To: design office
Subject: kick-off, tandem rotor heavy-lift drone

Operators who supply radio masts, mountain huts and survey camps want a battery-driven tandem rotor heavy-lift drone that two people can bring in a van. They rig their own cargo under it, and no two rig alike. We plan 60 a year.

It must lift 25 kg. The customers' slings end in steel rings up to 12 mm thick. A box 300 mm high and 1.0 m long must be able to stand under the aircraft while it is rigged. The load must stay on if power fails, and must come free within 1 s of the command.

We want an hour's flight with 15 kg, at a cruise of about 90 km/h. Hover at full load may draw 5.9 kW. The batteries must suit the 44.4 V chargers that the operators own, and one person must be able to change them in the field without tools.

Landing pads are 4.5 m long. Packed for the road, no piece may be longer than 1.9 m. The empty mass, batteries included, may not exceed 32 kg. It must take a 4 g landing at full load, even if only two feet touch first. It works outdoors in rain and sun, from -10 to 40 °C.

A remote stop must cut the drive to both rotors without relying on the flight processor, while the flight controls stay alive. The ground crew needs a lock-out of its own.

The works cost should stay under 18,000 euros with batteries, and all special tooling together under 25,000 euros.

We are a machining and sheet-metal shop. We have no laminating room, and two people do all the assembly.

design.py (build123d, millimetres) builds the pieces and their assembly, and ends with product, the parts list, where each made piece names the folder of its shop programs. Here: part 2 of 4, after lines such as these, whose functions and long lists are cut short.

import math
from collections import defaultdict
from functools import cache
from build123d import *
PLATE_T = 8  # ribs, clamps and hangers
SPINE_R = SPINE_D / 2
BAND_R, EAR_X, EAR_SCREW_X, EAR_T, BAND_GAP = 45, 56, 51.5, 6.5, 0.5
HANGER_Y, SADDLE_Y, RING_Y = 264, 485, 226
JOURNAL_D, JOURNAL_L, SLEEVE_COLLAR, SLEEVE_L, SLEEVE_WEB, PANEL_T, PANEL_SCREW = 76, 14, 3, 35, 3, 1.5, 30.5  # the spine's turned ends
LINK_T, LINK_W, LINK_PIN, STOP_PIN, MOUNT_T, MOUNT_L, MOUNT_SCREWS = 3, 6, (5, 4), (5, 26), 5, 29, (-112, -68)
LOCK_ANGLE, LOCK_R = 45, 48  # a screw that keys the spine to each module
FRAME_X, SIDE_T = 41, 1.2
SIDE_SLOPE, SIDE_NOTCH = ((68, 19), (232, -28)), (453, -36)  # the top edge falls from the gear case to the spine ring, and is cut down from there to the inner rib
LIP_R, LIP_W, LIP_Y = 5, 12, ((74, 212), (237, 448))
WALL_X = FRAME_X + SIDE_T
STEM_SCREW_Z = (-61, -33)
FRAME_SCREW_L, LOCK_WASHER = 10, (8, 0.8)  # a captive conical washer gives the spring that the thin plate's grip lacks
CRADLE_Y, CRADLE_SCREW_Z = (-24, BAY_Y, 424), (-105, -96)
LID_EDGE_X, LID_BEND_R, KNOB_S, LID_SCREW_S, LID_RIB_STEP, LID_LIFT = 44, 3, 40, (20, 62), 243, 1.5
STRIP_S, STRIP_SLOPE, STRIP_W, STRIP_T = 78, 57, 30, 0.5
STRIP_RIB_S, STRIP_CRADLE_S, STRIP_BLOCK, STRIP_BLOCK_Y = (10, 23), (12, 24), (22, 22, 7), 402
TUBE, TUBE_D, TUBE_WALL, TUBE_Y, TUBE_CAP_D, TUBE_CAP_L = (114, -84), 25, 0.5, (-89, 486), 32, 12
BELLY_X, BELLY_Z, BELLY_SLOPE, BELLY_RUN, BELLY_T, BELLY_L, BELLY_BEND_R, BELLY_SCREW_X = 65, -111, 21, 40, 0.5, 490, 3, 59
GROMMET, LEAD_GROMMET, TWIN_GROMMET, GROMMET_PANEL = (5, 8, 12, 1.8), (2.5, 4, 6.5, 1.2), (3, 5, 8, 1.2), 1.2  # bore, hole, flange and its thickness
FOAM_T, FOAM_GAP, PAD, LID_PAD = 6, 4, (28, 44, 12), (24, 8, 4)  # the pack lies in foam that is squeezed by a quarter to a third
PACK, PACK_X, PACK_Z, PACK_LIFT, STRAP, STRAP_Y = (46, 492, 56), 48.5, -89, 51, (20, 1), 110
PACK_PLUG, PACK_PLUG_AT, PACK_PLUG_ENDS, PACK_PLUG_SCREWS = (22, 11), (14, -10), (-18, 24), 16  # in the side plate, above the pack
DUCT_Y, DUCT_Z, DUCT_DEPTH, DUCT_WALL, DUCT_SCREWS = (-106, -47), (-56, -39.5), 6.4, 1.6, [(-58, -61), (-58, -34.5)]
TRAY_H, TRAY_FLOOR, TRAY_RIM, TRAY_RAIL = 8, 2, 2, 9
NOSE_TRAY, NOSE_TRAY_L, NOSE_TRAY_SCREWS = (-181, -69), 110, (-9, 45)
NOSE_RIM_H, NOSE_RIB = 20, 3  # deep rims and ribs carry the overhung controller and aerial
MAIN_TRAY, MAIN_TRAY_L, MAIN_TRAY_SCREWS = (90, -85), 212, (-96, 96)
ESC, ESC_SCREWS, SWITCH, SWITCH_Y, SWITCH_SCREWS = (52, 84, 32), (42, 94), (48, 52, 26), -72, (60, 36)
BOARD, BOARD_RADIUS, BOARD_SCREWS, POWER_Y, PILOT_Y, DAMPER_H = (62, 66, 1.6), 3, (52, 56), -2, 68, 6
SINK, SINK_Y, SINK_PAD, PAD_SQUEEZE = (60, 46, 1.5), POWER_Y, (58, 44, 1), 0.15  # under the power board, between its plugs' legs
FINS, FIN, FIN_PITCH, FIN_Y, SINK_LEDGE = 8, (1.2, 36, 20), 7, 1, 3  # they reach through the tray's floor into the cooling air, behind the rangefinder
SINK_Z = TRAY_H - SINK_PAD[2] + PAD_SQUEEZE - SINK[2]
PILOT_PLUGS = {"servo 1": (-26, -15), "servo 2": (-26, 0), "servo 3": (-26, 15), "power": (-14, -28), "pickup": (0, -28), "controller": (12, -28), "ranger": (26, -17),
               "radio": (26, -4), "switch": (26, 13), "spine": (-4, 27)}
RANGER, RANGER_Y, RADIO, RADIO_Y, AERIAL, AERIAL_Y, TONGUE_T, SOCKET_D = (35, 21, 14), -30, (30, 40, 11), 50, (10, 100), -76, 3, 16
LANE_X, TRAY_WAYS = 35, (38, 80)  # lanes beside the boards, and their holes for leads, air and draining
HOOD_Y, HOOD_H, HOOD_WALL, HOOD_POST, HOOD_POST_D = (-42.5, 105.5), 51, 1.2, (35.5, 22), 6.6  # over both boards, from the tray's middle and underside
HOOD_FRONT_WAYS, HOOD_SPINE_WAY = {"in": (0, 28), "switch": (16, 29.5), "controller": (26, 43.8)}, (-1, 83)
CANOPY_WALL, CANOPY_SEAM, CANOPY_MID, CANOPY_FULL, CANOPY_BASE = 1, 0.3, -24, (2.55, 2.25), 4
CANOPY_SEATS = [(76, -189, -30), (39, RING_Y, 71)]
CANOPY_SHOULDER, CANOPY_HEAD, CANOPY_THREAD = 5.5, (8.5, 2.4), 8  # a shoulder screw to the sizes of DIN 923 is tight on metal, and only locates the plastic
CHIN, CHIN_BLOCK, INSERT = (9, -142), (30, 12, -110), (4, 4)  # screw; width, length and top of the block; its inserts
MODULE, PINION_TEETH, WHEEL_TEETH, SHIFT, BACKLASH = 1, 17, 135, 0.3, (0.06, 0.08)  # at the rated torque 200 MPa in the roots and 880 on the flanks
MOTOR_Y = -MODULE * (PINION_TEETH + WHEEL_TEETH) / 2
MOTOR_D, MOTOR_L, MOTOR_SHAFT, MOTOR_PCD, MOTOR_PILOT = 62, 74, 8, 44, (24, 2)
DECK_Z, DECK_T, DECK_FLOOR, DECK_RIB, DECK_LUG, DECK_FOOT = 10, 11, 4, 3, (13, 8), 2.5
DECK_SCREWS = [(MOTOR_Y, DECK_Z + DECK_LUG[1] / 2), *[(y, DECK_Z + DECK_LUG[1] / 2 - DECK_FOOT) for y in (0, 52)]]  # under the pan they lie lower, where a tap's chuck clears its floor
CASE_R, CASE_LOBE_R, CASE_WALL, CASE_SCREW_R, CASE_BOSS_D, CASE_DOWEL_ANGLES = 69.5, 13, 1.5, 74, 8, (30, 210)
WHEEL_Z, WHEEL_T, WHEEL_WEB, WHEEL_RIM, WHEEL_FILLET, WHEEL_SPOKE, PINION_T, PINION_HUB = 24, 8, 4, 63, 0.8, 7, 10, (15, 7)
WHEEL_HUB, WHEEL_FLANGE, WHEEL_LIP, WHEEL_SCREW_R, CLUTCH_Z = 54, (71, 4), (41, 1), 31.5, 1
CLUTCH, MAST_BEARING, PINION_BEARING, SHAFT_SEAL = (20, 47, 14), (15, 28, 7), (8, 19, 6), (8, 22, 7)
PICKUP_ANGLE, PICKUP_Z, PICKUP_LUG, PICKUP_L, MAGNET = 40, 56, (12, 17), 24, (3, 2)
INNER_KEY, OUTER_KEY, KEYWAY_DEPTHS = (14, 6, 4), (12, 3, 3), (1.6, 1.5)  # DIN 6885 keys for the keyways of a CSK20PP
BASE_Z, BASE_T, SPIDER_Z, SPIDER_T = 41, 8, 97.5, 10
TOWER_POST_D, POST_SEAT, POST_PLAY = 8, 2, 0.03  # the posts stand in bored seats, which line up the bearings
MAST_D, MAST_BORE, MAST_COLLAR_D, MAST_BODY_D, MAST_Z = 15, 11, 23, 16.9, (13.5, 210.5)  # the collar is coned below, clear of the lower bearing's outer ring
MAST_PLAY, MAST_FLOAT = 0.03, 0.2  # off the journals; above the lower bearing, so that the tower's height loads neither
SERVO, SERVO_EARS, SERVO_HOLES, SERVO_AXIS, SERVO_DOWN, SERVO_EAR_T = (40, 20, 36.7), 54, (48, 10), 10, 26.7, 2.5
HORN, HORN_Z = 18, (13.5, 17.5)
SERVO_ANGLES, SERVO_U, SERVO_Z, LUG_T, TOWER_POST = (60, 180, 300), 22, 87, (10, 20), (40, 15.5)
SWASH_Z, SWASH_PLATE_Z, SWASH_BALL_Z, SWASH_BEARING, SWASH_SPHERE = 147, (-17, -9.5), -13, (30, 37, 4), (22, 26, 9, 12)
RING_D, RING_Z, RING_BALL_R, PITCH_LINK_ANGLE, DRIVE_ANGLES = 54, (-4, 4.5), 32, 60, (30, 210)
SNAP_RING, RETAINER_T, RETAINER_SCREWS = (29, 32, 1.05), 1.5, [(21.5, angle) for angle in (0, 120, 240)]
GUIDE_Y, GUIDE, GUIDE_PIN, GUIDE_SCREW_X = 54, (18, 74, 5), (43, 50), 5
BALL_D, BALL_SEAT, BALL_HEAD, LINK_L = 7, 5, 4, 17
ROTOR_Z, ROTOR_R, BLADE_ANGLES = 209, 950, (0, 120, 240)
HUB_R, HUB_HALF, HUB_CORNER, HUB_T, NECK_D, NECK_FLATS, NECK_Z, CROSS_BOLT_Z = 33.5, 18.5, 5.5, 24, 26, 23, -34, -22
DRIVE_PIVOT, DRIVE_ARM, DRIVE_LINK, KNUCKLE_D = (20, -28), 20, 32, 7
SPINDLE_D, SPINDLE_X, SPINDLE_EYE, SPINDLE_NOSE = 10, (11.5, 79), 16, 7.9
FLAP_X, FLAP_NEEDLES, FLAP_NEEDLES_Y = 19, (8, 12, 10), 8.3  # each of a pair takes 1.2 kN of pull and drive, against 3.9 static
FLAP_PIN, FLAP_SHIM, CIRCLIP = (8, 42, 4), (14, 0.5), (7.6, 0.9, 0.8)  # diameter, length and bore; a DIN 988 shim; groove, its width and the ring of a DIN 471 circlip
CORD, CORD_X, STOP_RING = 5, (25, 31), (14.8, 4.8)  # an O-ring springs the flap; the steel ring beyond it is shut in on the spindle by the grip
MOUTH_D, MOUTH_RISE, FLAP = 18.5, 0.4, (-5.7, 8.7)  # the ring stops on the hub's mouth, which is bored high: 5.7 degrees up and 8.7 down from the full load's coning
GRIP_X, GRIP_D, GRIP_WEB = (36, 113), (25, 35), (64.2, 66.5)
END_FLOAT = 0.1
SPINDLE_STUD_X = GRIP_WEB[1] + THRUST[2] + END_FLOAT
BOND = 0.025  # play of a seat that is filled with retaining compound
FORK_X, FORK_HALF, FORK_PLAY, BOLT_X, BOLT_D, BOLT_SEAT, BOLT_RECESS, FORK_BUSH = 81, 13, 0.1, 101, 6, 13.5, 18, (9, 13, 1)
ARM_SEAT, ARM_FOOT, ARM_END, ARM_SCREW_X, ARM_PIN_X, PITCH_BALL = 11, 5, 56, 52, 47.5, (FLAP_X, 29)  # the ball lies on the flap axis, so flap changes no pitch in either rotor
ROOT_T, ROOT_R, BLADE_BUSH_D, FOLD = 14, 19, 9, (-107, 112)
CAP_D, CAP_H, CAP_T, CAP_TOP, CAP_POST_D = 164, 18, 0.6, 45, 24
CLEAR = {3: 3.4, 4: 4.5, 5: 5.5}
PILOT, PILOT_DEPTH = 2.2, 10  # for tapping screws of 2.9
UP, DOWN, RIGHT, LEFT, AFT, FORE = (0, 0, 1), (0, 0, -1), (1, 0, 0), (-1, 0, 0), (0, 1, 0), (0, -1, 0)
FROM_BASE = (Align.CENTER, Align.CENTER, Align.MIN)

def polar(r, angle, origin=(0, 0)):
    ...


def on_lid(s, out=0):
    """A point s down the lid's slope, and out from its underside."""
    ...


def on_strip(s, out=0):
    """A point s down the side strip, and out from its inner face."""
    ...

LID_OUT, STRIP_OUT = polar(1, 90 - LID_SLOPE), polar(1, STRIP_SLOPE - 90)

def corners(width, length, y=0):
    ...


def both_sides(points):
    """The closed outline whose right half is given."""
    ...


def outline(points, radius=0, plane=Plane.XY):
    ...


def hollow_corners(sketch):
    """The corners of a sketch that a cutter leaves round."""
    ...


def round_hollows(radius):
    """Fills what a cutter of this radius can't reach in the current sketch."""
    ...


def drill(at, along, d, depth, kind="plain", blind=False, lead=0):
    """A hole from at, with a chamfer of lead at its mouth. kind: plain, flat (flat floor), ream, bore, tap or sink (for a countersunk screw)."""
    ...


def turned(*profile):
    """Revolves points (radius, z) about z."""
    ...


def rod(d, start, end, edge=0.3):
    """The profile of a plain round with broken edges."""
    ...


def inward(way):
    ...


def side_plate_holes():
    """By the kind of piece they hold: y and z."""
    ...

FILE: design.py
def side_plate_web():
    """From the gear case to the saddle it carries the rotor's lift and the landing load, and has only round holes but for the pack plug's."""
    (shoulder, ring), (step, low), waist, keel = SIDE_SLOPE, SIDE_NOTCH, -21, BELLY_Z + 1
    windows = [[(-178, -55), (-128, -55), (-128, 0), (-178, -21)], [(-100, -80), (-64, -80), (-64, -60), (-100, -60)], [(-100, -36), (-64, -36), (-64, -2), (-100, -2)]]
    rounds = [(-20, -46, 20), (36, -54, 22), (90, -58, 20), (142, -62, 16), (275, -74, 16), (322, -73, 18), (369, -72, 20), (416, -68, 18)]
    with BuildSketch() as web:
        add(outline([(-200, -76), (-150, -88), (-62, -94), (-40, keel), (440, keel), (468, -95), (SADDLE_Y + 7, -72), (SADDLE_Y + 7, waist), (step, waist), (step, low), (ring[0], low), ring,
                     shoulder, (-90, shoulder[1]), (-200, -14)], 3))
        for window in windows:
            add(outline(window, 3), mode=Mode.SUBTRACT)
        for y, z, r in rounds:
            with Locations((y, z)):
                Circle(r, mode=Mode.SUBTRACT)
        for kind, places in side_plate_holes().items():
            with Locations(*places):
                Circle(CLEAR[{"tray": 3, "cradle": 3, "duct": 3, "plug": 3, "strut": 5}.get(kind, 4)] / 2, mode=Mode.SUBTRACT)
        with Locations(PACK_PLUG_AT):
            RectangleRounded(PACK_PLUG[0] + 0.4, PACK_PLUG[1] + 0.4, 2, mode=Mode.SUBTRACT)
    return web.sketch


def lip_roots():
    """Both ends of each lip, on the web's edge."""
    (y0, z0), (y1, z1) = SIDE_SLOPE
    return [[Vector(y, z0 + (z1 - z0) * (y - y0) / (y1 - y0)) for y in LIP_Y[0]], [Vector(y, SIDE_NOTCH[1]) for y in LIP_Y[1]]]


def make_side_plate():
    """The right one. Each lip is bent inward, one thickness beyond the web's edge."""
    outer = LIP_R + SIDE_T
    with BuildPart() as plate:
        extrude(side_plate_web(), SIDE_T / 2, both=True)
        for start, end in lip_roots():
            with BuildSketch(Plane(start, x_dir=(end - start).rotate(Axis.Z, 90), z_dir=end - start)):
                with Locations((SIDE_T, -SIDE_T / 2 - LIP_R)):
                    Circle(outer)
                    Circle(LIP_R, mode=Mode.SUBTRACT)
                    Rectangle(outer, outer, align=Align.MIN, mode=Mode.INTERSECT)
                    with Locations((LIP_R, 0)):
                        Rectangle(SIDE_T, LIP_W - LIP_R, align=(Align.MIN, Align.MAX))
                Rectangle(2 * SIDE_T, SIDE_T)
            extrude(amount=(end - start).length)
    return plate.part


def make_side_plate_left():
    return mirror(make_side_plate(), Plane.XY)


def stem_windows():
    """Between the screws of each stem."""
    with Locations(*[(side * (FRAME_X - 10), sum(STEM_SCREW_Z) / 2) for side in (1, -1)]):
        RectangleRounded(13, 17, 3.2, mode=Mode.SUBTRACT)


def stem_screws():
    for side in (1, -1):
        for z in STEM_SCREW_Z:
            drill((side * FRAME_X, z, 0), (-side, 0, 0), 4, 10, "tap", blind=True)


def make_spine_saddle():
    with BuildPart() as saddle:
        with BuildSketch() as section:
            Polygon(*both_sides([(0, -48), (14, -50), (26, -67), (FRAME_X, -67), (FRAME_X, -18), (EAR_X, -10), (EAR_X, 0)]), align=None)
            fillet(hollow_corners(section), 3.2)
            Circle(SPINE_R, mode=Mode.SUBTRACT)
            stem_windows()
        extrude(amount=PLATE_T / 2, both=True)
        stem_screws()
        for x in (-EAR_SCREW_X, EAR_SCREW_X):
            drill((x, 0, 0), FORE, 4, 7, "tap", blind=True)
    return saddle.part


PINCH_Z, PINCH_X, SLIT, RING_LEAD = 53, 11, 3.2, 0.8


def make_spine_ring():
    """A slit ring that pinches the spine's turned end; its two arms carry the canopy."""
    x, _, z = CANOPY_SEATS[1]
    x, r = x - CANOPY_WALL, (JOURNAL_D + 0.1) / 2
    with BuildPart() as ring:
        with BuildSketch() as section:
            Polygon(*both_sides([(0, -44), (14, -46), (26, -67), (FRAME_X, -67), (FRAME_X, 0), (PINCH_X, 0), (PINCH_X, z - 4), (x, z - 4), (x, z + 4)]), align=None)
            Circle(r + 5)
            Rectangle(LOCK_R, 10, rotation=LOCK_ANGLE, align=(Align.MIN, Align.CENTER))
            fillet(hollow_corners(section), 1.6)
            Circle(r, mode=Mode.SUBTRACT)
            Rectangle(SLIT, 2 * z, align=(Align.CENTER, Align.MIN), mode=Mode.SUBTRACT)
            stem_windows()
        extrude(amount=PLATE_T / 2, both=True)
        with Locations((0, 0, -PLATE_T / 2)):
            Cone(r + RING_LEAD, r, RING_LEAD, align=FROM_BASE, mode=Mode.SUBTRACT)
        stem_screws()
        drill((PINCH_X, PINCH_Z, 0), LEFT, CLEAR[4], PINCH_X - SLIT / 2)
        drill((-PINCH_X, PINCH_Z, 0), RIGHT, 4, PINCH_X - SLIT / 2, "tap")
        drill((*polar(LOCK_R, LOCK_ANGLE), 0), inward(polar(1, LOCK_ANGLE)), 4, LOCK_R - r, "tap")
        for side in (1, -1):
            drill((side * x, z, 0), (-side, 0, 0), 4, 10, "tap", blind=True)
    return ring.part


def post(d, length, screw, tapped):
    with BuildPart() as piece:
        turned(*rod(d, 0, length))
        if tapped:
            drill((0, 0, 0), UP, screw, tapped, "tap", blind=True, lead=0.3)
            drill((0, 0, length), DOWN, screw, tapped, "tap", blind=True, lead=0.3)
        else:
            drill((0, 0, length), DOWN, CLEAR[screw], length, lead=0.3)
    return piece.part


def make_frame_strut():
    return post(10, 2 * FRAME_X, 5, 14)


def make_canopy_post():
    return post(9, CANOPY_SEATS[0][0] - CANOPY_WALL - WALL_X, 4, 10)


def make_tower_post():
    return post(TOWER_POST_D, SPIDER_Z - BASE_Z - BASE_T + POST_SEAT, 4, 0)


def make_cap_post():
    length = CAP_TOP - CAP_T - HUB_T / 2
    with BuildPart() as piece:
        turned(*rod(CAP_POST_D, 0, length))
        drill((0, 0, 0), UP, CAP_POST_D - 6, length - 5, "flat")  # hollow
        drill((0, 0, length), DOWN, CLEAR[5], 5, lead=0.3)
    return piece.part


POCKET_X, POCKET_Z = (PACK_X - FOAM_GAP, PACK_X + PACK[0] + FOAM_GAP), (PACK_Z - FOAM_GAP, PACK_Z + PACK[2] + 0.75 * LID_PAD[2])
POCKET_RIM = -60


def make_pack_cradle():
    (inner, outer), floor = POCKET_X, POCKET_Z[0]
    with BuildPart() as cradle:
        with BuildSketch() as section:
            Polygon((WALL_X, BELLY_Z), (BELLY_X - 2, BELLY_Z), polar(2, BELLY_SLOPE, (BELLY_X, BELLY_Z)), polar(BELLY_RUN + 4, BELLY_SLOPE, (BELLY_X, BELLY_Z)), TUBE, on_strip(STRIP_W + 6),
                    on_strip(7), on_strip(7, -8), on_strip(28, -8), (outer, POCKET_RIM), (outer, floor), (inner, floor), (inner, POCKET_RIM), (WALL_X, POCKET_RIM), align=None)
            fillet(section.vertices().sort_by(Axis.Y)[-2:], 2)
            with Locations(TUBE):
                Circle(TUBE_D / 2 + 0.2, mode=Mode.SUBTRACT)
        extrude(amount=PLATE_T / 2, both=True)
        for z in CRADLE_SCREW_Z:
            drill((WALL_X, z, 0), RIGHT, PILOT, PILOT_DEPTH, "flat")
        drill((BELLY_SCREW_X, BELLY_Z, 0), AFT, PILOT, PILOT_DEPTH, "flat")
        for s in STRIP_CRADLE_S:
            drill((*on_strip(s), 0), inward(STRIP_OUT), PILOT, 8)
    return cradle.part


STRIP_BLOCK_MIDDLE = CRADLE_Y[-1] - (PLATE_T + STRIP_BLOCK[0]) / 2


def make_strip_block():
    """Cemented to the last cradle, it backs the side strip's end."""
    with BuildPart() as block:
        Box(*STRIP_BLOCK, align=(Align.CENTER, Align.CENTER, Align.MAX))
        for s in STRIP_CRADLE_S:
            drill((STRIP_BLOCK_Y - STRIP_BLOCK_MIDDLE, s - sum(STRIP_CRADLE_S) / 2, 0), DOWN, PILOT, STRIP_BLOCK[2])
    return block.part


LID_PAD_X = PACK_X + PACK[0] - LID_PAD[0]


def make_lid_rib():
    """Stiffens the lid and holds the pack down through a foam pad."""
    top = POCKET_Z[1]
    with BuildPart() as rib:
        with BuildSketch():
            add(outline([on_lid(13), on_lid(13, -10), (LID_PAD_X - 2, top), (108, top), on_lid(68, -8), on_lid(68)], 1))
            add(outline([(84, -3), (75, top + 4), (108, top + 4)], 2), mode=Mode.SUBTRACT)
        extrude(amount=PLATE_T / 2, both=True)
        for s in LID_SCREW_S:
            drill((*on_lid(s), 0), inward(LID_OUT), PILOT, 7, "flat")
    return rib.part


def make_cable_duct():
    """Keeps the leads off the motor's turning can; the side plate closes it."""
    (front, back), (low, high), depth = DUCT_Y, DUCT_Z, DUCT_DEPTH + DUCT_WALL
    with BuildPart() as duct:
        with BuildSketch():
            with Locations(((front + back) / 2, (low + high) / 2)):
                Rectangle(back - front, high - low + 2 * DUCT_WALL)
            with Locations(*DUCT_SCREWS):
                RectangleRounded(7, 8, 1)
        extrude(amount=-depth)
        with Locations(((front + back) / 2, (low + high) / 2)):
            Box(back - front, high - low, 2 * DUCT_DEPTH, mode=Mode.SUBTRACT)
        for y, z in DUCT_SCREWS:
            drill((y, z, 0), DOWN, PILOT, depth)
    return duct.part


def tray(length, side_screws, bosses, windows, ways=(), inserts=()):
    with BuildPart() as piece:
        Box(2 * FRAME_X, length, TRAY_H, align=FROM_BASE)
        with BuildSketch(Plane.XY.offset(TRAY_FLOOR)):
            Rectangle(2 * (FRAME_X - TRAY_RIM), length)
            with Locations(*[(side * FRAME_X, y) for side in (1, -1) for y in side_screws]):
                Rectangle(2 * TRAY_RAIL + 2, 8, mode=Mode.SUBTRACT)
            for place in (*bosses, *inserts):
                with Locations(place):
                    Circle(INSERT[0] if place in inserts else 3.5, mode=Mode.SUBTRACT)
        extrude(amount=TRAY_H, mode=Mode.SUBTRACT)
        with BuildSketch():
            for y, size in windows:
                with Locations((0, y)):
                    RectangleRounded(*size, 5)
            with Locations(*bosses):
                Circle(PILOT / 2)
            for place, d in ways:
                with Locations(place):
                    Circle(d / 2)
        extrude(amount=TRAY_H, mode=Mode.SUBTRACT)
        for place in inserts:
            drill((*place, TRAY_H), DOWN, INSERT[0], TRAY_H - 1, "flat")
        for side in (1, -1):
            for y in side_screws:
                drill((side * FRAME_X, y, TRAY_H / 2), (-side, 0, 0), PILOT, TRAY_RAIL, "flat")
    return piece.part


def make_nose_tray():
    """Its tongue holds the radio's aerial in the plastic nose, clear of all metal."""
    end, bosses, hung = NOSE_TRAY_L / 2, corners(*ESC_SCREWS), NOSE_TRAY_SCREWS[0]
    (x, y), tip = bosses[2], (10, AERIAL_Y - 9)
    with BuildPart() as piece:
        add(tray(NOSE_TRAY_L, NOSE_TRAY_SCREWS, bosses, [(0, (50, 72))]))
        rim = outline([(-end, TRAY_H), (end, TRAY_H), (hung + 15, NOSE_RIM_H), (hung - 15, NOSE_RIM_H)], plane=Plane.YZ)
        for side in (1, -1):
            extrude(Pos(side * FRAME_X, 0, 0) * rim, TRAY_RIM, dir=(-side, 0, 0))
        extrude(outline(both_sides([tip, (x, y)])), TONGUE_T, dir=UP)
        with BuildSketch():
            with Locations((0, y), (0, -y)):
                Rectangle(2 * FRAME_X, NOSE_RIB)
            for side in (1, -1):
                start, stop = Vector(side * x, y), Vector(side * tip[0], tip[1])
                SlotCenterPoint((start + stop) / 2, stop, NOSE_RIB)
        extrude(amount=TRAY_H)
        for place in bosses:
            drill((*place, TRAY_H), DOWN, PILOT, TRAY_H)
        drill((0, AERIAL_Y, TONGUE_T), DOWN, 6.5, TONGUE_T)
    return piece.part


HOOD_POSTS = [(side * HOOD_POST[0], HOOD_POST[1]) for side in (1, -1)]


def make_avionics_tray():
    """Its floor is closed under the boards; the heat sink shuts its own window, on a raised ledge. The autopilot's standoffs screw into brass inserts."""
    bosses = corners(*SWITCH_SCREWS, SWITCH_Y) + corners(*BOARD_SCREWS, POWER_Y)
    ways = [((side * LANE_X, y), 6) for side in (1, -1) for y in TRAY_WAYS] + [(place, CLEAR[3]) for place in HOOD_POSTS]
    window = (FIN_PITCH * (FINS - 1) + FIN[0] + 0.6, FIN[1] + 0.6)
    with BuildPart() as piece:
        add(tray(MAIN_TRAY_L, MAIN_TRAY_SCREWS, bosses, [(SWITCH_Y - 2, (42, 44))], ways, corners(*BOARD_SCREWS, PILOT_Y)))
        with BuildSketch(), Locations((0, FIN_Y)):
            Rectangle(*[size + 2 * SINK_LEDGE for size in window])
        extrude(amount=SINK_Z)
        with BuildSketch(), Locations((0, FIN_Y)):
            Rectangle(*window)
        extrude(amount=SINK_Z, mode=Mode.SUBTRACT)
    return piece.part


def make_heat_sink():
    """The power board's screws press it onto the tray's ledge, through the thermal pad."""
    with BuildPart() as sink:
        with BuildSketch(), Locations((0, SINK_Y)):
            Rectangle(*SINK[:2])
        extrude(amount=SINK[2])
        with BuildSketch(), Locations((0, FIN_Y)), GridLocations(FIN_PITCH, 0, FINS, 1):
            Rectangle(*FIN[:2])
        extrude(amount=-FIN[2])
    return sink.part


def hood_grommets():
    """Piece, sizes, the middle of its place in the wall, and the way out."""
    roof, front = HOOD_H - HOOD_WALL / 2, HOOD_Y[0] + HOOD_WALL / 2
    small, twin = ("Lead grommet", LEAD_GROMMET), ("Twin grommet", TWIN_GROMMET)
    above = [(*small, (x, PILOT_Y + y, roof), UP) for name, (x, y) in PILOT_PLUGS.items() if name.startswith(("servo", "pickup"))]
    ahead = [(*(small if name == "controller" else twin), (x, front, z), FORE) for name, (x, z) in HOOD_FRONT_WAYS.items()]
    return [*above, ("Grommet", GROMMET, (*HOOD_SPINE_WAY, roof), UP), *ahead]


def make_avionics_hood():
    """Keeps rain and dust off both boards. It stands on the tray's rims, and its end walls reach down between them; every lead enters through a grommet, or from below."""
    (front, back), half = HOOD_Y, FRAME_X - 0.5
    with BuildPart() as hood:
        extrude(outline(both_sides([(half - 1.8, TRAY_FLOOR), (half - 1.8, TRAY_H), (half, TRAY_H), (half, HOOD_H)]), plane=Plane.XZ.offset(-front)), back - front, dir=AFT)
        with BuildSketch():
            with Locations((0, (front + back) / 2)):
                Rectangle(2 * (half - HOOD_WALL), back - front - 2 * HOOD_WALL)
            for x, y in HOOD_POSTS:
                SlotCenterPoint((x + math.copysign(HOOD_POST_D, x), y), (x, y), HOOD_POST_D, mode=Mode.SUBTRACT)
        extrude(amount=HOOD_H - HOOD_WALL, mode=Mode.SUBTRACT)
        for place in HOOD_POSTS:
            drill((*place, TRAY_FLOOR), UP, PILOT, PILOT_DEPTH, "flat")
        for _, sizes, middle, out in hood_grommets():
            drill(Vector(middle) + Vector(out) * HOOD_WALL / 2, -Vector(out), sizes[1], HOOD_WALL)
    return hood.part


def circuit_board():
    with BuildPart() as board:
        with BuildSketch():
            RectangleRounded(*BOARD[:2], BOARD_RADIUS)
            with Locations(*corners(*BOARD_SCREWS)):
                Circle(1.6, mode=Mode.SUBTRACT)
        extrude(amount=BOARD[2])
    return board.part


def make_power_board():
    return circuit_board()


def make_autopilot_board():
    return circuit_board()


# ---------------------------------------------------------------- gearbox

def motor_holes():
    """A key reaches all four from above, the inner one through the filler and a window of the wheel."""
    return [polar(MOTOR_PCD / 2, angle) for angle in (0, 90, 180, 270)]


def post_seat(at, along, d):
    drill(at, along, d + POST_PLAY, POST_SEAT, "bore", lead=0.3)


CASE_SCREWS = [polar(CASE_SCREW_R, 60 * k) for k in range(6)]
CASE_DOWELS = [polar(CASE_SCREW_R, angle) for angle in CASE_DOWEL_ANGLES]
FILLER = (0, MOTOR_Y + MOTOR_PCD / 2)
SEAL_TOP = MOTOR_PILOT[1] + SHAFT_SEAL[2] + 0.3


def case_room(wall=0):
    """Round the wheel and the pinion."""
    with BuildSketch() as room:
        Circle(CASE_R + wall)
        with Locations((0, MOTOR_Y)):
            Circle(CASE_LOBE_R + wall)
    return room.sketch


def case_plan():
    with BuildSketch() as plan:
        add(case_room(CASE_WALL))
        with Locations(*CASE_SCREWS, *CASE_DOWELS):
            Circle(CASE_BOSS_D / 2)
        fillet(hollow_corners(plan), 3.2)
    return plan.sketch


def make_gear_deck():
    """The pan of the gear case, on three cross ribs. It carries the motor and the lower mast bearing at their centre distance; the pinion passes through the seal's seat."""
    _, seat, width = MAST_BEARING
    under, height = DECK_T - CASE_WALL, BASE_Z - DECK_Z
    with BuildPart() as deck:
        with BuildSketch():
            with Locations(*[(0, y) for y, _ in DECK_SCREWS]):
                Rectangle(2 * FRAME_X, DECK_RIB)
                with GridLocations(2 * FRAME_X - DECK_LUG[0], 0, 2, 1):
                    Rectangle(*DECK_LUG)
            Circle(seat / 2 + 2.5)
            Rectangle(DECK_RIB, -MOTOR_Y, align=(Align.CENTER, Align.MAX))
            with Locations((0, MOTOR_Y)):
                Circle(CASE_LOBE_R + CASE_WALL)
                Rectangle(2 * FRAME_X, 11)
                SlotCenterToCenter(MOTOR_PCD, 11, rotation=90)
            round_hollows(3.2)
        extrude(amount=DECK_T)
        with BuildSketch(), Locations(*[(0, y) for y, z in DECK_SCREWS[1:]]), GridLocations(2 * FRAME_X - DECK_LUG[0], 0, 2, 1):
            Rectangle(*DECK_LUG)
        extrude(amount=-DECK_FOOT)
        with BuildSketch(Plane.XY.offset(under)):
            add(case_plan())
            with Locations((0, MOTOR_Y - 5.5)):
                Rectangle(2 * FRAME_X, -MOTOR_Y, align=(Align.CENTER, Align.MIN))
            round_hollows(3.1)
        extrude(amount=CASE_WALL)
        extrude(Pos(0, 0, DECK_T) * case_plan(), height - DECK_T)
        extrude(Pos(0, 0, DECK_T) * case_room(), height - DECK_T, mode=Mode.SUBTRACT)
        drill((0, 0, DECK_T), DOWN, seat - 0.01, width, "bore", lead=0.4)
        drill((0, 0, DECK_T - width), DOWN, seat - 3, 2, "flat")
        drill((0, MOTOR_Y, 0), UP, MOTOR_PILOT[0] + 0.03, MOTOR_PILOT[1] + 0.3, "bore", lead=0.3)
        drill((0, MOTOR_Y, MOTOR_PILOT[1] + 0.3), UP, SHAFT_SEAL[1], SHAFT_SEAL[2], "bore", lead=0.5)
        drill((0, MOTOR_Y, SEAL_TOP), UP, SHAFT_SEAL[1] - 1.5, DECK_T - SEAL_TOP)
        for x, y in motor_holes():
            drill((x, MOTOR_Y + y, DECK_T), DOWN, 8, DECK_T - DECK_FLOOR, "flat")
            drill((x, MOTOR_Y + y, DECK_FLOOR), DOWN, CLEAR[4], DECK_FLOOR)
        for x, y in CASE_SCREWS:
            drill((x, y, height), DOWN, 4, 9.5, "tap", blind=True)
        for x, y in CASE_DOWELS:
            drill((x, y, height), DOWN, 2.98, 5, "ream", blind=True)
        for side in (1, -1):
            for y, z in DECK_SCREWS:
                drill((side * FRAME_X, y, z - DECK_Z), (-side, 0, 0), 4, 10, "tap", blind=True)
    return deck.part


def about_mast(angle, u, t, z=0):
    return (Rot(0, 0, angle) * Pos(u, t, z)).position

def ear_screws(z):
    for angle in SERVO_ANGLES:
        for du in (-SERVO_HOLES[1] / 2, SERVO_HOLES[1] / 2):
            drill(about_mast(angle, SERVO_U + du, LUG_T[1], z), about_mast(angle, 0, -1), 3, 6.5, "tap", blind=True)


EAR_Z = [SERVO_Z + SERVO_AXIS - SERVO[0] / 2 + way * SERVO_HOLES[0] / 2 for way in (-1, 1)]


def tower_arm(start):
    """From u = start to the boss round a tower post."""
    with BuildSketch() as arm:
        with Locations((start, LUG_T[0])):
            Rectangle(TOWER_POST[0] - start, LUG_T[1] - LUG_T[0], align=Align.MIN)
        with Locations(TOWER_POST):
            Circle(TOWER_POST[1] - LUG_T[0])
    return arm.sketch


def make_tower_base():
    """The lid of the gear case, on liquid gasket. Ribs lead the rotor's lift from the posts to its rim; the close gap round the mast is its breather."""
    lug_top, boss = SERVO_Z + SERVO_AXIS - SERVO[0] - 0.5 - BASE_Z, BASE_T + POST_SEAT
    (_, seat, width), (near, far) = PINION_BEARING, PICKUP_LUG
    with BuildPart() as base:
        extrude(case_plan(), CASE_WALL)
        with BuildSketch():
            for angle in SERVO_ANGLES:
                add(Rot(0, 0, angle) * tower_arm(SERVO_U - SERVO[1] / 2))
                start = about_mast(angle, *TOWER_POST)
                for end in (about_mast(angle, CASE_SCREW_R, 0), about_mast(angle + 60, CASE_SCREW_R, 0), about_mast(angle + 120, *TOWER_POST)):
                    SlotCenterPoint((start + end) / 2, end, DECK_RIB)
                Rectangle(LUG_T[1], DECK_RIB, rotation=angle + 42, align=(Align.MIN, Align.CENTER))
            with Locations(*CASE_SCREWS, *CASE_DOWELS):
                Circle(CASE_BOSS_D / 2)
            with Locations((0, MOTOR_Y)):
                Circle(seat / 2 + 2.5)
            SlotCenterPoint((0, (MOTOR_Y + FILLER[1]) / 2), FILLER, 11)
            Circle(MAST_BODY_D / 2 + 2)
            Rectangle(far + 4.5, 11, rotation=PICKUP_ANGLE, align=(Align.MIN, Align.CENTER))
            round_hollows(3.2)
        extrude(amount=BASE_T)
        with BuildSketch() as bosses:
            for angle in SERVO_ANGLES:
                add(Rot(0, 0, angle) * tower_arm(SERVO_U))
            fillet(hollow_corners(bosses), 3.2)
        extrude(amount=boss)
        with BuildSketch():
            with Locations(*[Rot(0, 0, angle) * Pos(SERVO_U, sum(LUG_T) / 2) for angle in SERVO_ANGLES]):
                Rectangle(SERVO[1], LUG_T[1] - LUG_T[0])
        extrude(amount=lug_top)
        with BuildSketch(), Locations(Rot(0, 0, PICKUP_ANGLE) * Pos((near + far) / 2, 0)):
            RectangleRounded(far - near, 11, 1)
        extrude(amount=PICKUP_Z + 5.5 - BASE_Z)
        drill((0, 0, BASE_T), DOWN, MAST_BODY_D + 0.6, BASE_T)
        drill((0, MOTOR_Y, 0), UP, seat - 0.01, width, "bore", lead=0.4)
        drill((0, MOTOR_Y, width), UP, seat - 3, 1, "flat")
        drill((*FILLER, BASE_T), DOWN, 6, BASE_T, "tap")
        for x, y in CASE_SCREWS:
            drill((x, y, BASE_T), DOWN, CLEAR[4], BASE_T)
        for x, y in CASE_DOWELS:
            drill((x, y, 0), UP, 3.02, BASE_T, "ream", lead=0.3)
        for angle in SERVO_ANGLES:
            post_seat(about_mast(angle, *TOWER_POST, boss), DOWN, TOWER_POST_D)
            drill(about_mast(angle, *TOWER_POST, BASE_T), DOWN, 4, BASE_T, "tap")
        ear_screws(EAR_Z[0] - BASE_Z)
        drill(about_mast(PICKUP_ANGLE, far, 0, PICKUP_Z - BASE_Z), about_mast(PICKUP_ANGLE, -1, 0), 6, far - near, "tap")
    return base.part


def make_bearing_spider():
    """Its bearing takes the rotor's lift; its arms hold the servos' upper ears."""
    _, seat, width = MAST_BEARING
    with BuildPart() as spider:
        with BuildSketch():
            Circle(LUG_T[1] - 0.5)
            for angle in SERVO_ANGLES:
                add(Rot(0, 0, angle) * outline([(0, LUG_T[0]), (TOWER_POST[0], LUG_T[0]), (TOWER_POST[0], LUG_T[1]), (4, LUG_T[1]), (0, LUG_T[1] - 2)]))
                with Locations(about_mast(angle, *TOWER_POST)):
                    Circle(TOWER_POST[1] - LUG_T[0])
            with Locations((0, GUIDE_Y - 5)):
                Rectangle(GUIDE[0], 10)
            round_hollows(3.2)
        extrude(amount=SPIDER_T)
        drill((0, 0, 0), UP, seat - 0.01, width, "bore", lead=0.4)
        drill((0, 0, width), UP, seat - 3, SPIDER_T - width)
        for angle in SERVO_ANGLES:
            post_seat(about_mast(angle, *TOWER_POST), UP, TOWER_POST_D)
            drill(about_mast(angle, *TOWER_POST, POST_SEAT), UP, CLEAR[4], SPIDER_T - POST_SEAT)
        ear_screws(EAR_Z[1] - SPIDER_Z)
        for x in (-GUIDE_SCREW_X, GUIDE_SCREW_X):
            drill((x, GUIDE_Y, SPIDER_T / 2), FORE, 3, 6, "tap", blind=True)
    return spider.part


WHEEL_ANGLE = -90  # a tooth, a window and the keys face the motor
KEY_SEAT = (CLUTCH[0] / 2 + KEYWAY_DEPTHS[0] - 0.1 - INNER_KEY[2], WHEEL_Z + CLUTCH_Z + 0.5 + INNER_KEY[0] / 2 - MAST_Z[0])  # floor and middle, in the mast
WHEEL_KEYWAY = CLUTCH[1] / 2 - KEYWAY_DEPTHS[1] + OUTER_KEY[2] + 0.1


def make_mast():
    """From its foot: lower journal, the collar that the clutch stands on, its keyed seat, the body, and the long journal for bearing, swashplate and hub."""
    r, seat, collar, body = (MAST_D - MAST_PLAY) / 2, CLUTCH[0] / 2 + 0.01, MAST_COLLAR_D / 2, MAST_BODY_D / 2
    z1, z2, z3, top = (z - MAST_Z[0] for z in (DECK_Z + DECK_T + MAST_FLOAT, WHEEL_Z + CLUTCH_Z, SPIDER_Z, MAST_Z[1]))
    with BuildPart() as mast:
        turned((MAST_BORE / 2, 0), (r - 0.6, 0), (r, 0.6), (r, z1), (collar - 2, z1), (collar, z1 + 2), (collar, z2), (seat, z2), (seat, z2 + CLUTCH[2]), (body, z2 + CLUTCH[2] + 1), (body, z3),
               (r + 0.25, z3), (r, z3 + 0.25), (r, top - 0.6), (r - 0.6, top), (MAST_BORE / 2, top))
        with BuildSketch(Plane.YZ.offset(KEY_SEAT[0])), Locations((0, KEY_SEAT[1])):
            SlotOverall(*INNER_KEY[:2], rotation=90)
        extrude(amount=INNER_KEY[2], mode=Mode.SUBTRACT)
        angle = PICKUP_ANGLE - WHEEL_ANGLE
        drill(about_mast(angle, body, 0, PICKUP_Z - MAST_Z[0]), about_mast(angle, -1, 0), MAGNET[0] + 0.1, MAGNET[1] + 0.2, blind=True)
        angle = CROSS_BOLT_ANGLE - WHEEL_ANGLE
        drill(about_mast(angle, r, 0, ROTOR_Z + CROSS_BOLT_Z - MAST_Z[0]), about_mast(angle, -1, 0), CROSS_BOLT_D, MAST_D, "ream")
    return mast.part


def gear_outline(teeth, shift, backlash):
    """Involute teeth at 20 degrees, the first one along x."""
    pitch = MODULE * teeth / 2
    base, root = pitch * math.cos(math.radians(20)), pitch + (shift - 1.25) * MODULE
    thick = MODULE * (math.pi / 2 + 2 * shift * math.tan(math.radians(20))) - backlash

    def half(r):
        roll = [math.acos(min(base / radius, 1)) for radius in (pitch, r)]
        return math.degrees(thick / (2 * pitch) + (math.tan(roll[0]) - roll[0]) - (math.tan(roll[1]) - roll[1]))

    radii = (max(base, root + 0.3), pitch + shift * MODULE, pitch + (1 + shift) * MODULE)
    edges, step, foot = [], 360 / teeth, half(radii[0]) + math.degrees(0.2 / root)
    for k in range(teeth):
        rise, fall = ([polar(r, k * step + side * half(r)) for r in radii[::-side]] for side in (-1, 1))
        edges += [Edge.make_line(polar(root, k * step - foot), rise[0]), Edge.make_three_point_arc(*rise), Edge.make_line(rise[-1], fall[0]), Edge.make_three_point_arc(*fall),
                  Edge.make_line(fall[-1], polar(root, k * step + foot)), Edge.make_line(polar(root, k * step + foot), polar(root, (k + 1) * step - foot))]
    return Face(Wire(edges))


def wheel_window():
    with BuildSketch() as window:
        Circle(WHEEL_RIM - 1)
        Circle(WHEEL_HUB / 2 + 2.5, mode=Mode.SUBTRACT)
        apex = (WHEEL_SPOKE, 0)
        Polygon(apex, polar(80, -30, apex), (90, 0), polar(80, 30, apex), align=None, mode=Mode.INTERSECT)
        fillet(window.vertices(), 5.5)
    return window.sketch


def wheel_screws():
    return [polar(WHEEL_SCREW_R, 30 + 60 * k) for k in range(6)]


def make_main_wheel():
    """Case-hardened, and run in fluid grease; its web shuts the clutch in from below."""
    with BuildPart() as wheel:
        extrude(gear_outline(WHEEL_TEETH, -SHIFT, BACKLASH[1]), WHEEL_T, dir=UP)
        extrude([Rot(0, 0, 60 * k) * wheel_window().face() for k in range(6)], WHEEL_T, dir=UP, mode=Mode.SUBTRACT)
        drill((0, 0, WHEEL_T), DOWN, 2 * WHEEL_RIM, WHEEL_T - WHEEL_WEB, "bore")
        with BuildSketch(Plane.XZ), Locations((WHEEL_RIM - WHEEL_FILLET, WHEEL_WEB + WHEEL_FILLET)):
            Rectangle(WHEEL_FILLET, WHEEL_FILLET, align=(Align.MIN, Align.MAX))
            Circle(WHEEL_FILLET, mode=Mode.SUBTRACT)
        revolve(axis=Axis.Z)
        drill((0, 0, WHEEL_WEB), DOWN, WHEEL_HUB, WHEEL_WEB - CLUTCH_Z, "bore", lead=0.4)
        drill((0, 0, CLUTCH_Z), DOWN, WHEEL_LIP[0], CLUTCH_Z, "flat")
        for x, y in wheel_screws():
            drill((x, y, WHEEL_WEB), DOWN, CLEAR[4], WHEEL_WEB)
    return wheel.part


def make_wheel_hub():
    """Its lip rests on the clutch's outer ring."""
    r, (flange, thick), (bore, lip) = WHEEL_HUB / 2 - 0.02, WHEEL_FLANGE, WHEEL_LIP
    top = CLUTCH_Z + CLUTCH[2] + lip
    with BuildPart() as hub:
        turned((0, CLUTCH_Z), (r - 0.3, CLUTCH_Z), (r, CLUTCH_Z + 0.3), (r, WHEEL_WEB), (flange / 2, WHEEL_WEB), (flange / 2, WHEEL_WEB + thick), (r, WHEEL_WEB + thick),
               (r, top - 0.5), (r - 0.5, top), (0, top))
        drill((0, 0, CLUTCH_Z), UP, CLUTCH[1] - 0.04, CLUTCH[2], "bore", lead=0.4)
        drill((0, 0, top - lip), UP, bore, lip, "flat")
        with Locations((WHEEL_KEYWAY, 0, 0)):
            Box(WHEEL_KEYWAY, OUTER_KEY[1], top, align=(Align.MAX, Align.CENTER, Align.MIN), mode=Mode.SUBTRACT)
        for x, y in wheel_screws():
            drill((x, y, WHEEL_WEB), UP, 4, thick, "tap")
    return hub.part


def make_pinion():
    hub, height = PINION_HUB
    with BuildPart() as pinion:
        extrude(gear_outline(PINION_TEETH, SHIFT, BACKLASH[0]), PINION_T, dir=UP)
        turned(*rod(hub, 1, PINION_T + height))
        drill((0, 0, PINION_T + height), DOWN, MOTOR_SHAFT + BOND, PINION_T + height, "ream", lead=0.3)
        drill((hub / 2, 0, PINION_T + height / 2), LEFT, 4, (hub - MOTOR_SHAFT) / 2 + 0.5, "tap")
    return pinion.part


# ---------------------------------------------------------------- swashplate and head

SERVO_BALL_R = SERVO_U + HORN


SWASH_LIP = SWASH_BEARING[1] - 2


def make_fixed_ring():
    """The bearing's outer ring lies on its lip, under the retainer."""
    (low, high), (_, seat, width) = SWASH_PLATE_Z, SWASH_BEARING
    with BuildPart() as ring:
        with BuildSketch(Plane.XY.offset(low)):
            with BuildSketch(mode=Mode.PRIVATE) as star:
                Circle(25)
                for angle, reach in [*((a, SERVO_BALL_R - BALL_SEAT) for a in SERVO_ANGLES), (90, GUIDE_PIN[1])]:
                    Rectangle(reach, 8, rotation=angle, align=(Align.MIN, Align.CENTER))
                fillet(hollow_corners(star), 2.6)
            add(star.sketch)
        extrude(amount=high - low)
        with Locations((0, sum(GUIDE_PIN) / 2, high)):
            Box(8, GUIDE_PIN[1] - GUIDE_PIN[0], RING_Z[1] - high, align=FROM_BASE)
        drill((0, 0, high), DOWN, seat + BOND, width, "bore", lead=0.3)
        drill((0, 0, high - width), DOWN, SWASH_LIP, high - width - low, "flat")
        drill((0, GUIDE_PIN[1], 0), FORE, 3.98, GUIDE_PIN[1] - GUIDE_PIN[0], "ream")
        for place in RETAINER_SCREWS:
            drill((*polar(*place), high), DOWN, 3, high - low, "tap")
        for angle in SERVO_ANGLES:
            drill(about_mast(angle, SERVO_BALL_R - BALL_SEAT, 0, SWASH_BALL_Z), about_mast(angle, -1, 0), 3, 8, "tap", blind=True)
    return ring.part


def make_swash_retainer():
    holes = [polar(*place) for place in RETAINER_SCREWS]
    with BuildPart() as retainer:
        with BuildSketch() as plan:
            Circle(21.5)
            with Locations(*holes):
                Circle(3.6)
            fillet(hollow_corners(plan), 2)
            Circle(SWASH_LIP / 2, mode=Mode.SUBTRACT)
            with Locations(*holes):
                Circle(CLEAR[3] / 2, mode=Mode.SUBTRACT)
        extrude(amount=RETAINER_T)
    return retainer.part


RING_BALL_ANGLES = [*(angle + PITCH_LINK_ANGLE for angle in BLADE_ANGLES), *DRIVE_ANGLES]


def make_turning_ring():
    """It holds the spherical bearing, so that this turns with the mast and only slides on it. A snap ring keeps the ball bearing on its spigot."""
    (bore, _, width), (_, seat, race, _), (low, high), shoulder = SWASH_BEARING, SWASH_SPHERE, RING_Z, SWASH_PLATE_Z[1]
    spigot, groove, foot = (bore - BOND) / 2, SNAP_RING[0] / 2, shoulder - width
    clip, end = foot - SNAP_RING[2] - 0.05, foot - 2.6
    with BuildPart() as ring:
        turned((0, end), (spigot - 0.4, end), (spigot, end + 0.4), (spigot, clip), (groove, clip), (groove, foot), (spigot, foot), (spigot, shoulder), (spigot + 1, shoulder),
               (spigot + 1, low), (RING_D / 2 + 0.5, low), (RING_D / 2 + 0.5, high), (0, high))
        with BuildSketch():
            Circle(spigot + 2)
            for angle in RING_BALL_ANGLES:
                Rectangle(RING_D / 2, 7, rotation=angle, align=(Align.MIN, Align.CENTER))
            round_hollows(2.6)
        extrude(amount=-end, both=True, mode=Mode.INTERSECT)
        drill((0, 0, high), DOWN, seat + BOND, race, "bore", lead=0.3)
        drill((0, 0, high - race), DOWN, seat - 2, high - race - end, "flat")
        for angle in RING_BALL_ANGLES:
            drill(about_mast(angle, RING_D / 2, 0), about_mast(angle, -1, 0), 3, 8, "tap", blind=True)
    return ring.part


def make_swash_guide():
    width, height, thick = GUIDE
    with BuildPart() as guide:
        with BuildSketch():
            add(outline(both_sides([(width / 2, 0), (width / 2, 24), (6, height)]), 2))
            with Locations((0, SWASH_Z - SPIDER_Z + 1)):
                SlotCenterToCenter(32, 4.15, rotation=90, mode=Mode.SUBTRACT)
        extrude(amount=thick)
        for x in (-GUIDE_SCREW_X, GUIDE_SCREW_X):
            drill((x, SPIDER_T / 2, thick), DOWN, CLEAR[3], thick)
    return guide.part


CROSS_BOLT_ANGLE, CROSS_BOLT_D = DRIVE_ANGLES[0] + 90, 5  # a fitted bolt, with its plain shank in both walls of the mast


def make_rotor_hub():
    """Each arm is a fork round its spindle's eye, with a needle bearing in either cheek."""
    pivot_r, pivot_z = DRIVE_PIVOT
    mouth = CORD_X[0] + 0.5
    with BuildPart() as hub:
        with BuildSketch() as arms:
            for angle in BLADE_ANGLES:
                add(Rot(0, 0, angle - 90) * outline(both_sides([(HUB_HALF, 0), (HUB_HALF, HUB_R - HUB_CORNER), (HUB_HALF - HUB_CORNER, HUB_R)])))
            fillet(hollow_corners(arms), 2.6)
        extrude(amount=HUB_T / 2, both=True)
        with BuildSketch() as neck:
            Circle(NECK_D / 2)
            Rectangle(NECK_D + 2, NECK_FLATS, rotation=DRIVE_ANGLES[0], mode=Mode.INTERSECT)
            Rectangle(2 * pivot_r + KNUCKLE_D, KNUCKLE_D, rotation=DRIVE_ANGLES[0])
            fillet(hollow_corners(neck), 3.2)
        extrude(Pos(0, 0, NECK_Z) * neck.sketch, -NECK_Z - HUB_T / 2, dir=UP)
        drill((0, 0, NECK_Z), UP, MAST_D, MAST_Z[1] - ROTOR_Z - NECK_Z + 0.5, "bore", lead=0.4)
        drill((0, 0, HUB_T / 2), DOWN, 5, HUB_T / 2 - 2, "tap")
        drill(about_mast(CROSS_BOLT_ANGLE, NECK_FLATS / 2, 0, CROSS_BOLT_Z), about_mast(CROSS_BOLT_ANGLE, -1, 0), CROSS_BOLT_D, NECK_FLATS, "ream")
        for angle in BLADE_ANGLES:
            drill(about_mast(angle, HUB_R, 0, MOUTH_RISE), about_mast(angle, -1, 0), MOUTH_D, HUB_R - mouth, "bore", lead=0.4)
            drill(about_mast(angle, mouth, 0), about_mast(angle, -1, 0), SPINDLE_EYE + 0.5, mouth - SPINDLE_X[0] + 1.5, "flat")
            for side in (1, -1):
                drill(about_mast(angle, FLAP_X, side * HUB_HALF), about_mast(angle, 0, -side), FLAP_NEEDLES[1] - 0.03, HUB_HALF, "ream", lead=0.3)
        for angle in DRIVE_ANGLES:
            drill(about_mast(angle, pivot_r, KNUCKLE_D / 2, pivot_z), about_mast(angle, 0, -1), 2.98, KNUCKLE_D, "ream")
    return hub.part


def make_spindle():
    """Its barrel-shaped eye is tight on the flap pin. The needles run on its hardened journal; the nut seats on the nose's shoulder, and leaves the grip its end float."""
    r, eye, nose, (start, end), neck = SPINDLE_D / 2 - 0.005, SPINDLE_EYE / 2, SPINDLE_NOSE / 2, SPINDLE_X, CORD_X[0]
    shoulder = GRIP_WEB[0] - END_FLOAT
    with BuildPart() as spindle:
        turned((0, start), (eye - 1.4, start), (eye, FLAP_X - 1.5), (eye, FLAP_X + 1.5), (eye - 1, neck), (r + 0.5, neck), (r, neck + 0.5), (r, shoulder - 0.5), (r - 0.3, shoulder),
               (nose, shoulder), (nose, SPINDLE_STUD_X), (3, SPINDLE_STUD_X), (3, end - 0.6), (2.4, end), (0, end))
        drill((0, eye, FLAP_X), FORE, FLAP_PIN[0] - 0.03, 2 * eye, "ream")
    return spindle.part


def make_stop_ring():
    d, length = STOP_RING
    with BuildPart() as ring:
        turned(*rod(d, 0, length))
        drill((0, 0, length), DOWN, SPINDLE_D + 0.1, length, lead=0.3)
    return ring.part


FLAP_GROOVE = HUB_HALF + FLAP_SHIM[1]


def make_flap_pin():
    """Hardened and ground, as the inner race of both needle bearings. A circlip at each end keeps it in the hub."""
    (d, length, bore), (groove, width, _) = FLAP_PIN, CIRCLIP
    r, end = d / 2 - 0.005, length / 2
    half = [(r, FLAP_GROOVE), (groove / 2, FLAP_GROOVE), (groove / 2, FLAP_GROOVE + width), (r, FLAP_GROOVE + width), (r, end - 0.4), (r - 0.4, end), (0, end)]
    with BuildPart() as pin:
        turned(*[(radius, -z) for radius, z in half[::-1]], *half)
        drill((0, 0, end), DOWN, bore, length)
    return pin.part


def make_pitch_arm():
    """It reaches back round the hub's corner, to the end of the flap pin."""
    (x, y), foot = PITCH_BALL, ARM_SEAT + ARM_FOOT
    face, root = x + BALL_SEAT, GRIP_X[0] + 1
    with BuildPart() as arm:
        with BuildSketch() as plan:
            Polygon((face, y - 4), (face + 4.5, y - 4), (root, foot - 0.5), (root, ARM_SEAT), (ARM_END, ARM_SEAT), (ARM_END, foot), (ARM_PIN_X - 2.5, foot), (face + 9, y + 4), (face, y + 4), align=None)
            fillet(hollow_corners(plan), 1.6)
        extrude(amount=4, both=True)
        drill((ARM_SCREW_X, foot, 0), FORE, CLEAR[4], ARM_FOOT)
        drill((ARM_PIN_X, foot, 0), FORE, 2.52, ARM_FOOT, "ream")
        drill((face, y, 0), RIGHT, 3, 7.8, "tap", blind=True)
    return arm.part


DRIVE_ARM_HALF = 7


def make_drive_arm():
    """An H: one fork straddles the hub's lug, the other the knuckle."""
    gap = KNUCKLE_D + 0.2
    with BuildPart() as arm:
        with BuildSketch():
            with Locations((DRIVE_ARM / 2, 0)):
                RectangleRounded(DRIVE_ARM + 7, 2 * DRIVE_ARM_HALF, 0.8)
            with Locations((-2.5, 0), (DRIVE_ARM + 1.5, 0)):
                RectangleRounded(20, gap, 1.6, mode=Mode.SUBTRACT)
        extrude(amount=3, both=True)
        for x in (0, DRIVE_ARM):
            drill((x, DRIVE_ARM_HALF, 0), FORE, 3.1, 2 * DRIVE_ARM_HALF)
    return arm.part


def make_knuckle():
    length = DRIVE_LINK - LINK_L
    with BuildPart() as knuckle:
        turned(*rod(KNUCKLE_D, -3.5, length, 0.5))
        drill((0, 0, length), DOWN, 3, 9, "tap", blind=True, lead=0.3)
        drill((KNUCKLE_D / 2, 0, 0), LEFT, 2.98, KNUCKLE_D, "ream")
    return knuckle.part


def make_blade_bush():
    with BuildPart() as bush:
        turned(*rod(BLADE_BUSH_D - 0.1, 0.1, ROOT_T - 0.1))
        drill((0, 0, ROOT_T - 0.1), DOWN, BOLT_D + 0.03, ROOT_T - 0.2, "ream", lead=0.3)
    return bush.part


def make_fork_bush():
    """It carries the bolt across the bore's hollow in the tine, right up to the blade."""
    d, flange, thick = FORK_BUSH
    r, end = d / 2 - 0.01, ROOT_T / 2 + FORK_PLAY - BOLT_SEAT
    with BuildPart() as bush:
        turned((0, end), (r - 0.3, end), (r, end + 0.3), (r, 0), (flange / 2, 0), (flange / 2, thick), (0, thick))
        drill((0, 0, thick), DOWN, BOLT_D + 0.03, thick - end, "ream", lead=0.3)
    return bush.part


# ---------------------------------------------------------------- bought parts, with their catalogue's outer sizes

def disc(d, start, end, bore=0):
    with BuildPart() as piece:
        turned((bore / 2, start), (d / 2, start), (d / 2, end), (bore / 2, end))
    return piece.part


def screw(d, length, head, key, depth):
    """The head's outline stands on z = 0, the shank points down."""
    with BuildPart() as piece:
        turned((0, -length), (0.38 * d, -length), (d / 2, 0.12 * d - length), *head, (0, head[-1][1]))
        with BuildSketch(Plane.XY.offset(head[-1][1])):
            RegularPolygon(key / 2, 6, major_radius=False)
        extrude(amount=-depth, mode=Mode.SUBTRACT)
    return piece.part


def make_cap_screw(d, length):
    r = {3: 5.5, 4: 7, 5: 8.5, 6: 10}[d] / 2
    return screw(d, length, [(d / 2, 0), (r, 0), (r, 0.9 * d), (0.9 * r, d)], {3: 2.5, 4: 3, 5: 4, 6: 5}[d], 0.55 * d)


def button_head(across, high, base=0):
    r = across / 2
    return [(r, base), (r, base + 0.15 * high), (0.9 * r, base + 0.4 * high), (0.42 * r, base + high)]


BUTTON_HEAD = {3: 5.7, 4: 7.6, 5: 9.5, 6: 10.5}


def make_button_screw(d, length):
    return screw(d, length, [(d / 2, 0), *button_head(BUTTON_HEAD[d], 0.55 * d)], {3: 2, 4: 2.5, 5: 3, 6: 4}[d], 0.33 * d)


def make_frame_screw():
    """Its washer stands on z = 0, pressed flat."""
    across, thick = LOCK_WASHER
    return screw(4, FRAME_SCREW_L - thick, [(2, 0), (across / 2, 0), (across / 2, thick), *button_head(BUTTON_HEAD[4], 2.2, thick)], 2.5, 1.3)


def make_canopy_screw():
    """Its head stands on z = 0, over a shoulder as long as the canopy is thick."""
    r = CANOPY_SHOULDER / 2
    return screw(4, CANOPY_WALL + CANOPY_THREAD, [(2, -CANOPY_WALL), (r, -CANOPY_WALL), (r, 0), *button_head(*CANOPY_HEAD)], 2.5, 1.3)


def make_countersunk_screw(d, length):
    return screw(d, length, [(d / 2, -0.62 * d), (1.12 * d, 0)], 2.5, 1.8)


def make_set_screw(d, length):
    return screw(d, length, [(d / 2, 0)], d / 2, 1.5)


def make_shoulder_screw():
    """Its shoulder stands on z = 0."""
    d, length = LINK_PIN
    return screw(4, 5, [(2, 0), (d / 2 - 0.02, 0), (d / 2 - 0.02, length), (4.5, length), (4.5, length + 3), (4, length + 3.5)], 2.5, 2)


def make_tapping_screw(length):
    with BuildPart() as piece:
        turned((0, -length), (0.3, -length), (1.45, 2.3 - length), (1.45, 0), (2.75, 0), (2.75, 1.4), (1.8, 2.4), (0, 2.4))
        with Locations((0, 0, 2.4)):
            Box(2.8, 0.7, 2.6, mode=Mode.SUBTRACT)
            Box(0.7, 2.8, 2.6, mode=Mode.SUBTRACT)
    return piece.part


def make_nut(d, flats, height, collar=0):
    with BuildPart() as nut:
        with BuildSketch():
            RegularPolygon(flats / 2, 6, major_radius=False)
        extrude(amount=height)
        Cylinder(flats / 2 - 0.3, height + collar, align=FROM_BASE)
        Cylinder(d / 2, height + collar, align=FROM_BASE, mode=Mode.SUBTRACT)
    return nut.part


def make_pin(d, start, end):
    with BuildPart() as pin:
        turned(*rod(d, start, end, d / 10))
    return pin.part


def ball_row(d, outside, width, play):
    land, track = d / 2 + 0.16 * (outside - d) + play, d / 2 + 0.11 * (outside - d) + play
    return [(land, 0), (land, 0.38 * width + play), (track, 0.38 * width + play), (track, 0.62 * width - play), (land, 0.62 * width - play), (land, width)]


def make_inner_ring(d, outside, width):
    with BuildPart() as ring:
        turned((d / 2, 0), *ball_row(d, outside, width, 0), (d / 2, width))
    return ring.part


def make_outer_ring(d, outside, width):
    with BuildPart() as ring:
        turned((outside / 2, 0), *ball_row(d, outside, width, 0.04), (outside / 2, width))
    return ring.part


def make_sprag_clutch():
    """Both rings as one, since they lock while the motor drives"""
    bore, outside, width = CLUTCH
    with BuildPart() as clutch:
        add(disc(outside, 0, width, bore))
        with Locations((bore / 2, 0, 0)):
            Box(2 * KEYWAY_DEPTHS[0], INNER_KEY[1], width, align=FROM_BASE, mode=Mode.SUBTRACT)
        with Locations((outside / 2, 0, 0)):
            Box(2 * KEYWAY_DEPTHS[1], OUTER_KEY[1], width, align=FROM_BASE, mode=Mode.SUBTRACT)
    return clutch.part


def make_key(length, width, height):
    with BuildPart() as key:
        with BuildSketch():
            SlotOverall(length, width)
        extrude(amount=height)
    return key.part


def make_board_damper():
    with BuildPart() as damper:
        turned((0, -6), (1.2, -6), (1.5, -5.7), (1.5, 0), (3.5, 0), (3.5, DAMPER_H), (1.5, DAMPER_H), (1.5, DAMPER_H - 4.5), (0, DAMPER_H - 4.5))
    return damper.part


def make_o_ring():
    with BuildPart() as ring:
        Torus((SPINDLE_D + CORD) / 2, CORD / 2)
    return ring.part


def make_snap_ring():
    bore, outside, thick = SNAP_RING
    with BuildPart() as ring:
        add(disc(outside, 0, thick, bore))
        with Locations((outside / 2, 0, 0)):
            Box(6, 4, thick, align=FROM_BASE, mode=Mode.SUBTRACT)
    return ring.part


def make_circlip():
    """Its lugs point along x."""
    groove, _, thick = CIRCLIP
    with BuildPart() as clip:
        with BuildSketch():
            with Locations((-0.3, 0)):
                Circle(groove / 2 + 1.2)
            Rectangle(groove / 2 + 3.2, 6.6, align=(Align.MIN, Align.CENTER))
            Circle(groove / 2 + 3.2, mode=Mode.INTERSECT)
            Circle(groove / 2, mode=Mode.SUBTRACT)
            Rectangle(groove, 1.8, align=(Align.MIN, Align.CENTER), mode=Mode.SUBTRACT)
            with Locations((5.4, -2.1), (5.4, 2.1)):
                Circle(0.6, mode=Mode.SUBTRACT)
        extrude(amount=thick)
    return clip.part


def make_swash_ball():
    ball, _, _, width = SWASH_SPHERE
    with BuildPart() as piece:
        Sphere(ball / 2)
        Box(ball, ball, width, mode=Mode.INTERSECT)
        Cylinder(MAST_D / 2, width, mode=Mode.SUBTRACT)
    return piece.part


def make_swash_race():
    ball, outside, width, _ = SWASH_SPHERE
    with BuildPart() as race:
        Cylinder(outside / 2, width)
        Sphere(ball / 2 + 0.03, mode=Mode.SUBTRACT)
    return race.part


def make_link_ball():
    with BuildPart() as ball:
        Sphere(BALL_D / 2)
        turned((0, -BALL_SEAT), (2.05, -BALL_SEAT), (2.05, BALL_HEAD), (0, BALL_HEAD))
        Cylinder(1.53, 2 * BALL_SEAT + 1, mode=Mode.SUBTRACT)
    return ball.part


def make_link_eye():
    with BuildPart() as eye:
        Cylinder(5.5, 3)
        revolve(outline([(5, 0), (5, 1.3), (9, 2.75), (LINK_L, 2.75), (LINK_L, 1.5), (7.5, 1.5), (7.5, 0)]), Axis.X)
        Sphere(BALL_D / 2 + 0.03, mode=Mode.SUBTRACT)
    return eye.part


def make_motor_stator():
    with BuildPart() as stator:
        bore = MOTOR_SHAFT / 2 + 0.03
        turned((bore, 8 - MOTOR_L), (25, 8 - MOTOR_L), (25, -8), (28, -8), (28, 0), (MOTOR_PILOT[0] / 2, 0), (MOTOR_PILOT[0] / 2, MOTOR_PILOT[1]), (bore, MOTOR_PILOT[1]))
        with Locations(*motor_holes()):
            Cylinder(2, 15, mode=Mode.SUBTRACT)
    return stator.part


PINION_Z = WHEEL_Z + (WHEEL_T - PINION_T) / 2
SET_SCREW_Z = PINION_Z + PINION_T + PINION_HUB[1] / 2
PICKUP_END = MAST_BODY_D / 2 + 1 + PICKUP_L
MOTOR_SHAFT_L = BASE_Z + PINION_BEARING[2] + 0.3 - DECK_Z


def make_motor_bell():
    with BuildPart() as bell:
        r, shaft = MOTOR_D / 2, MOTOR_SHAFT / 2
        turned((0, -MOTOR_L), (r - 4, -MOTOR_L), (r, 4 - MOTOR_L), (r, -9), (25.5, -9), (25.5, 5 - MOTOR_L), (8, 5 - MOTOR_L), (8, 7.9 - MOTOR_L), (shaft, 7.9 - MOTOR_L),
               (shaft, MOTOR_SHAFT_L - 0.5), (shaft - 0.5, MOTOR_SHAFT_L), (0, MOTOR_SHAFT_L))
        with Locations((shaft, 0, SET_SCREW_Z - DECK_Z)):
            Box(1, MOTOR_SHAFT, PINION_HUB[1] - 1, mode=Mode.SUBTRACT)  # flat for the set screw
        with Locations((0, 0, -MOTOR_L)), PolarLocations(17, 6):
            Cylinder(5.5, 11, mode=Mode.SUBTRACT)  # cooling holes
    return bell.part
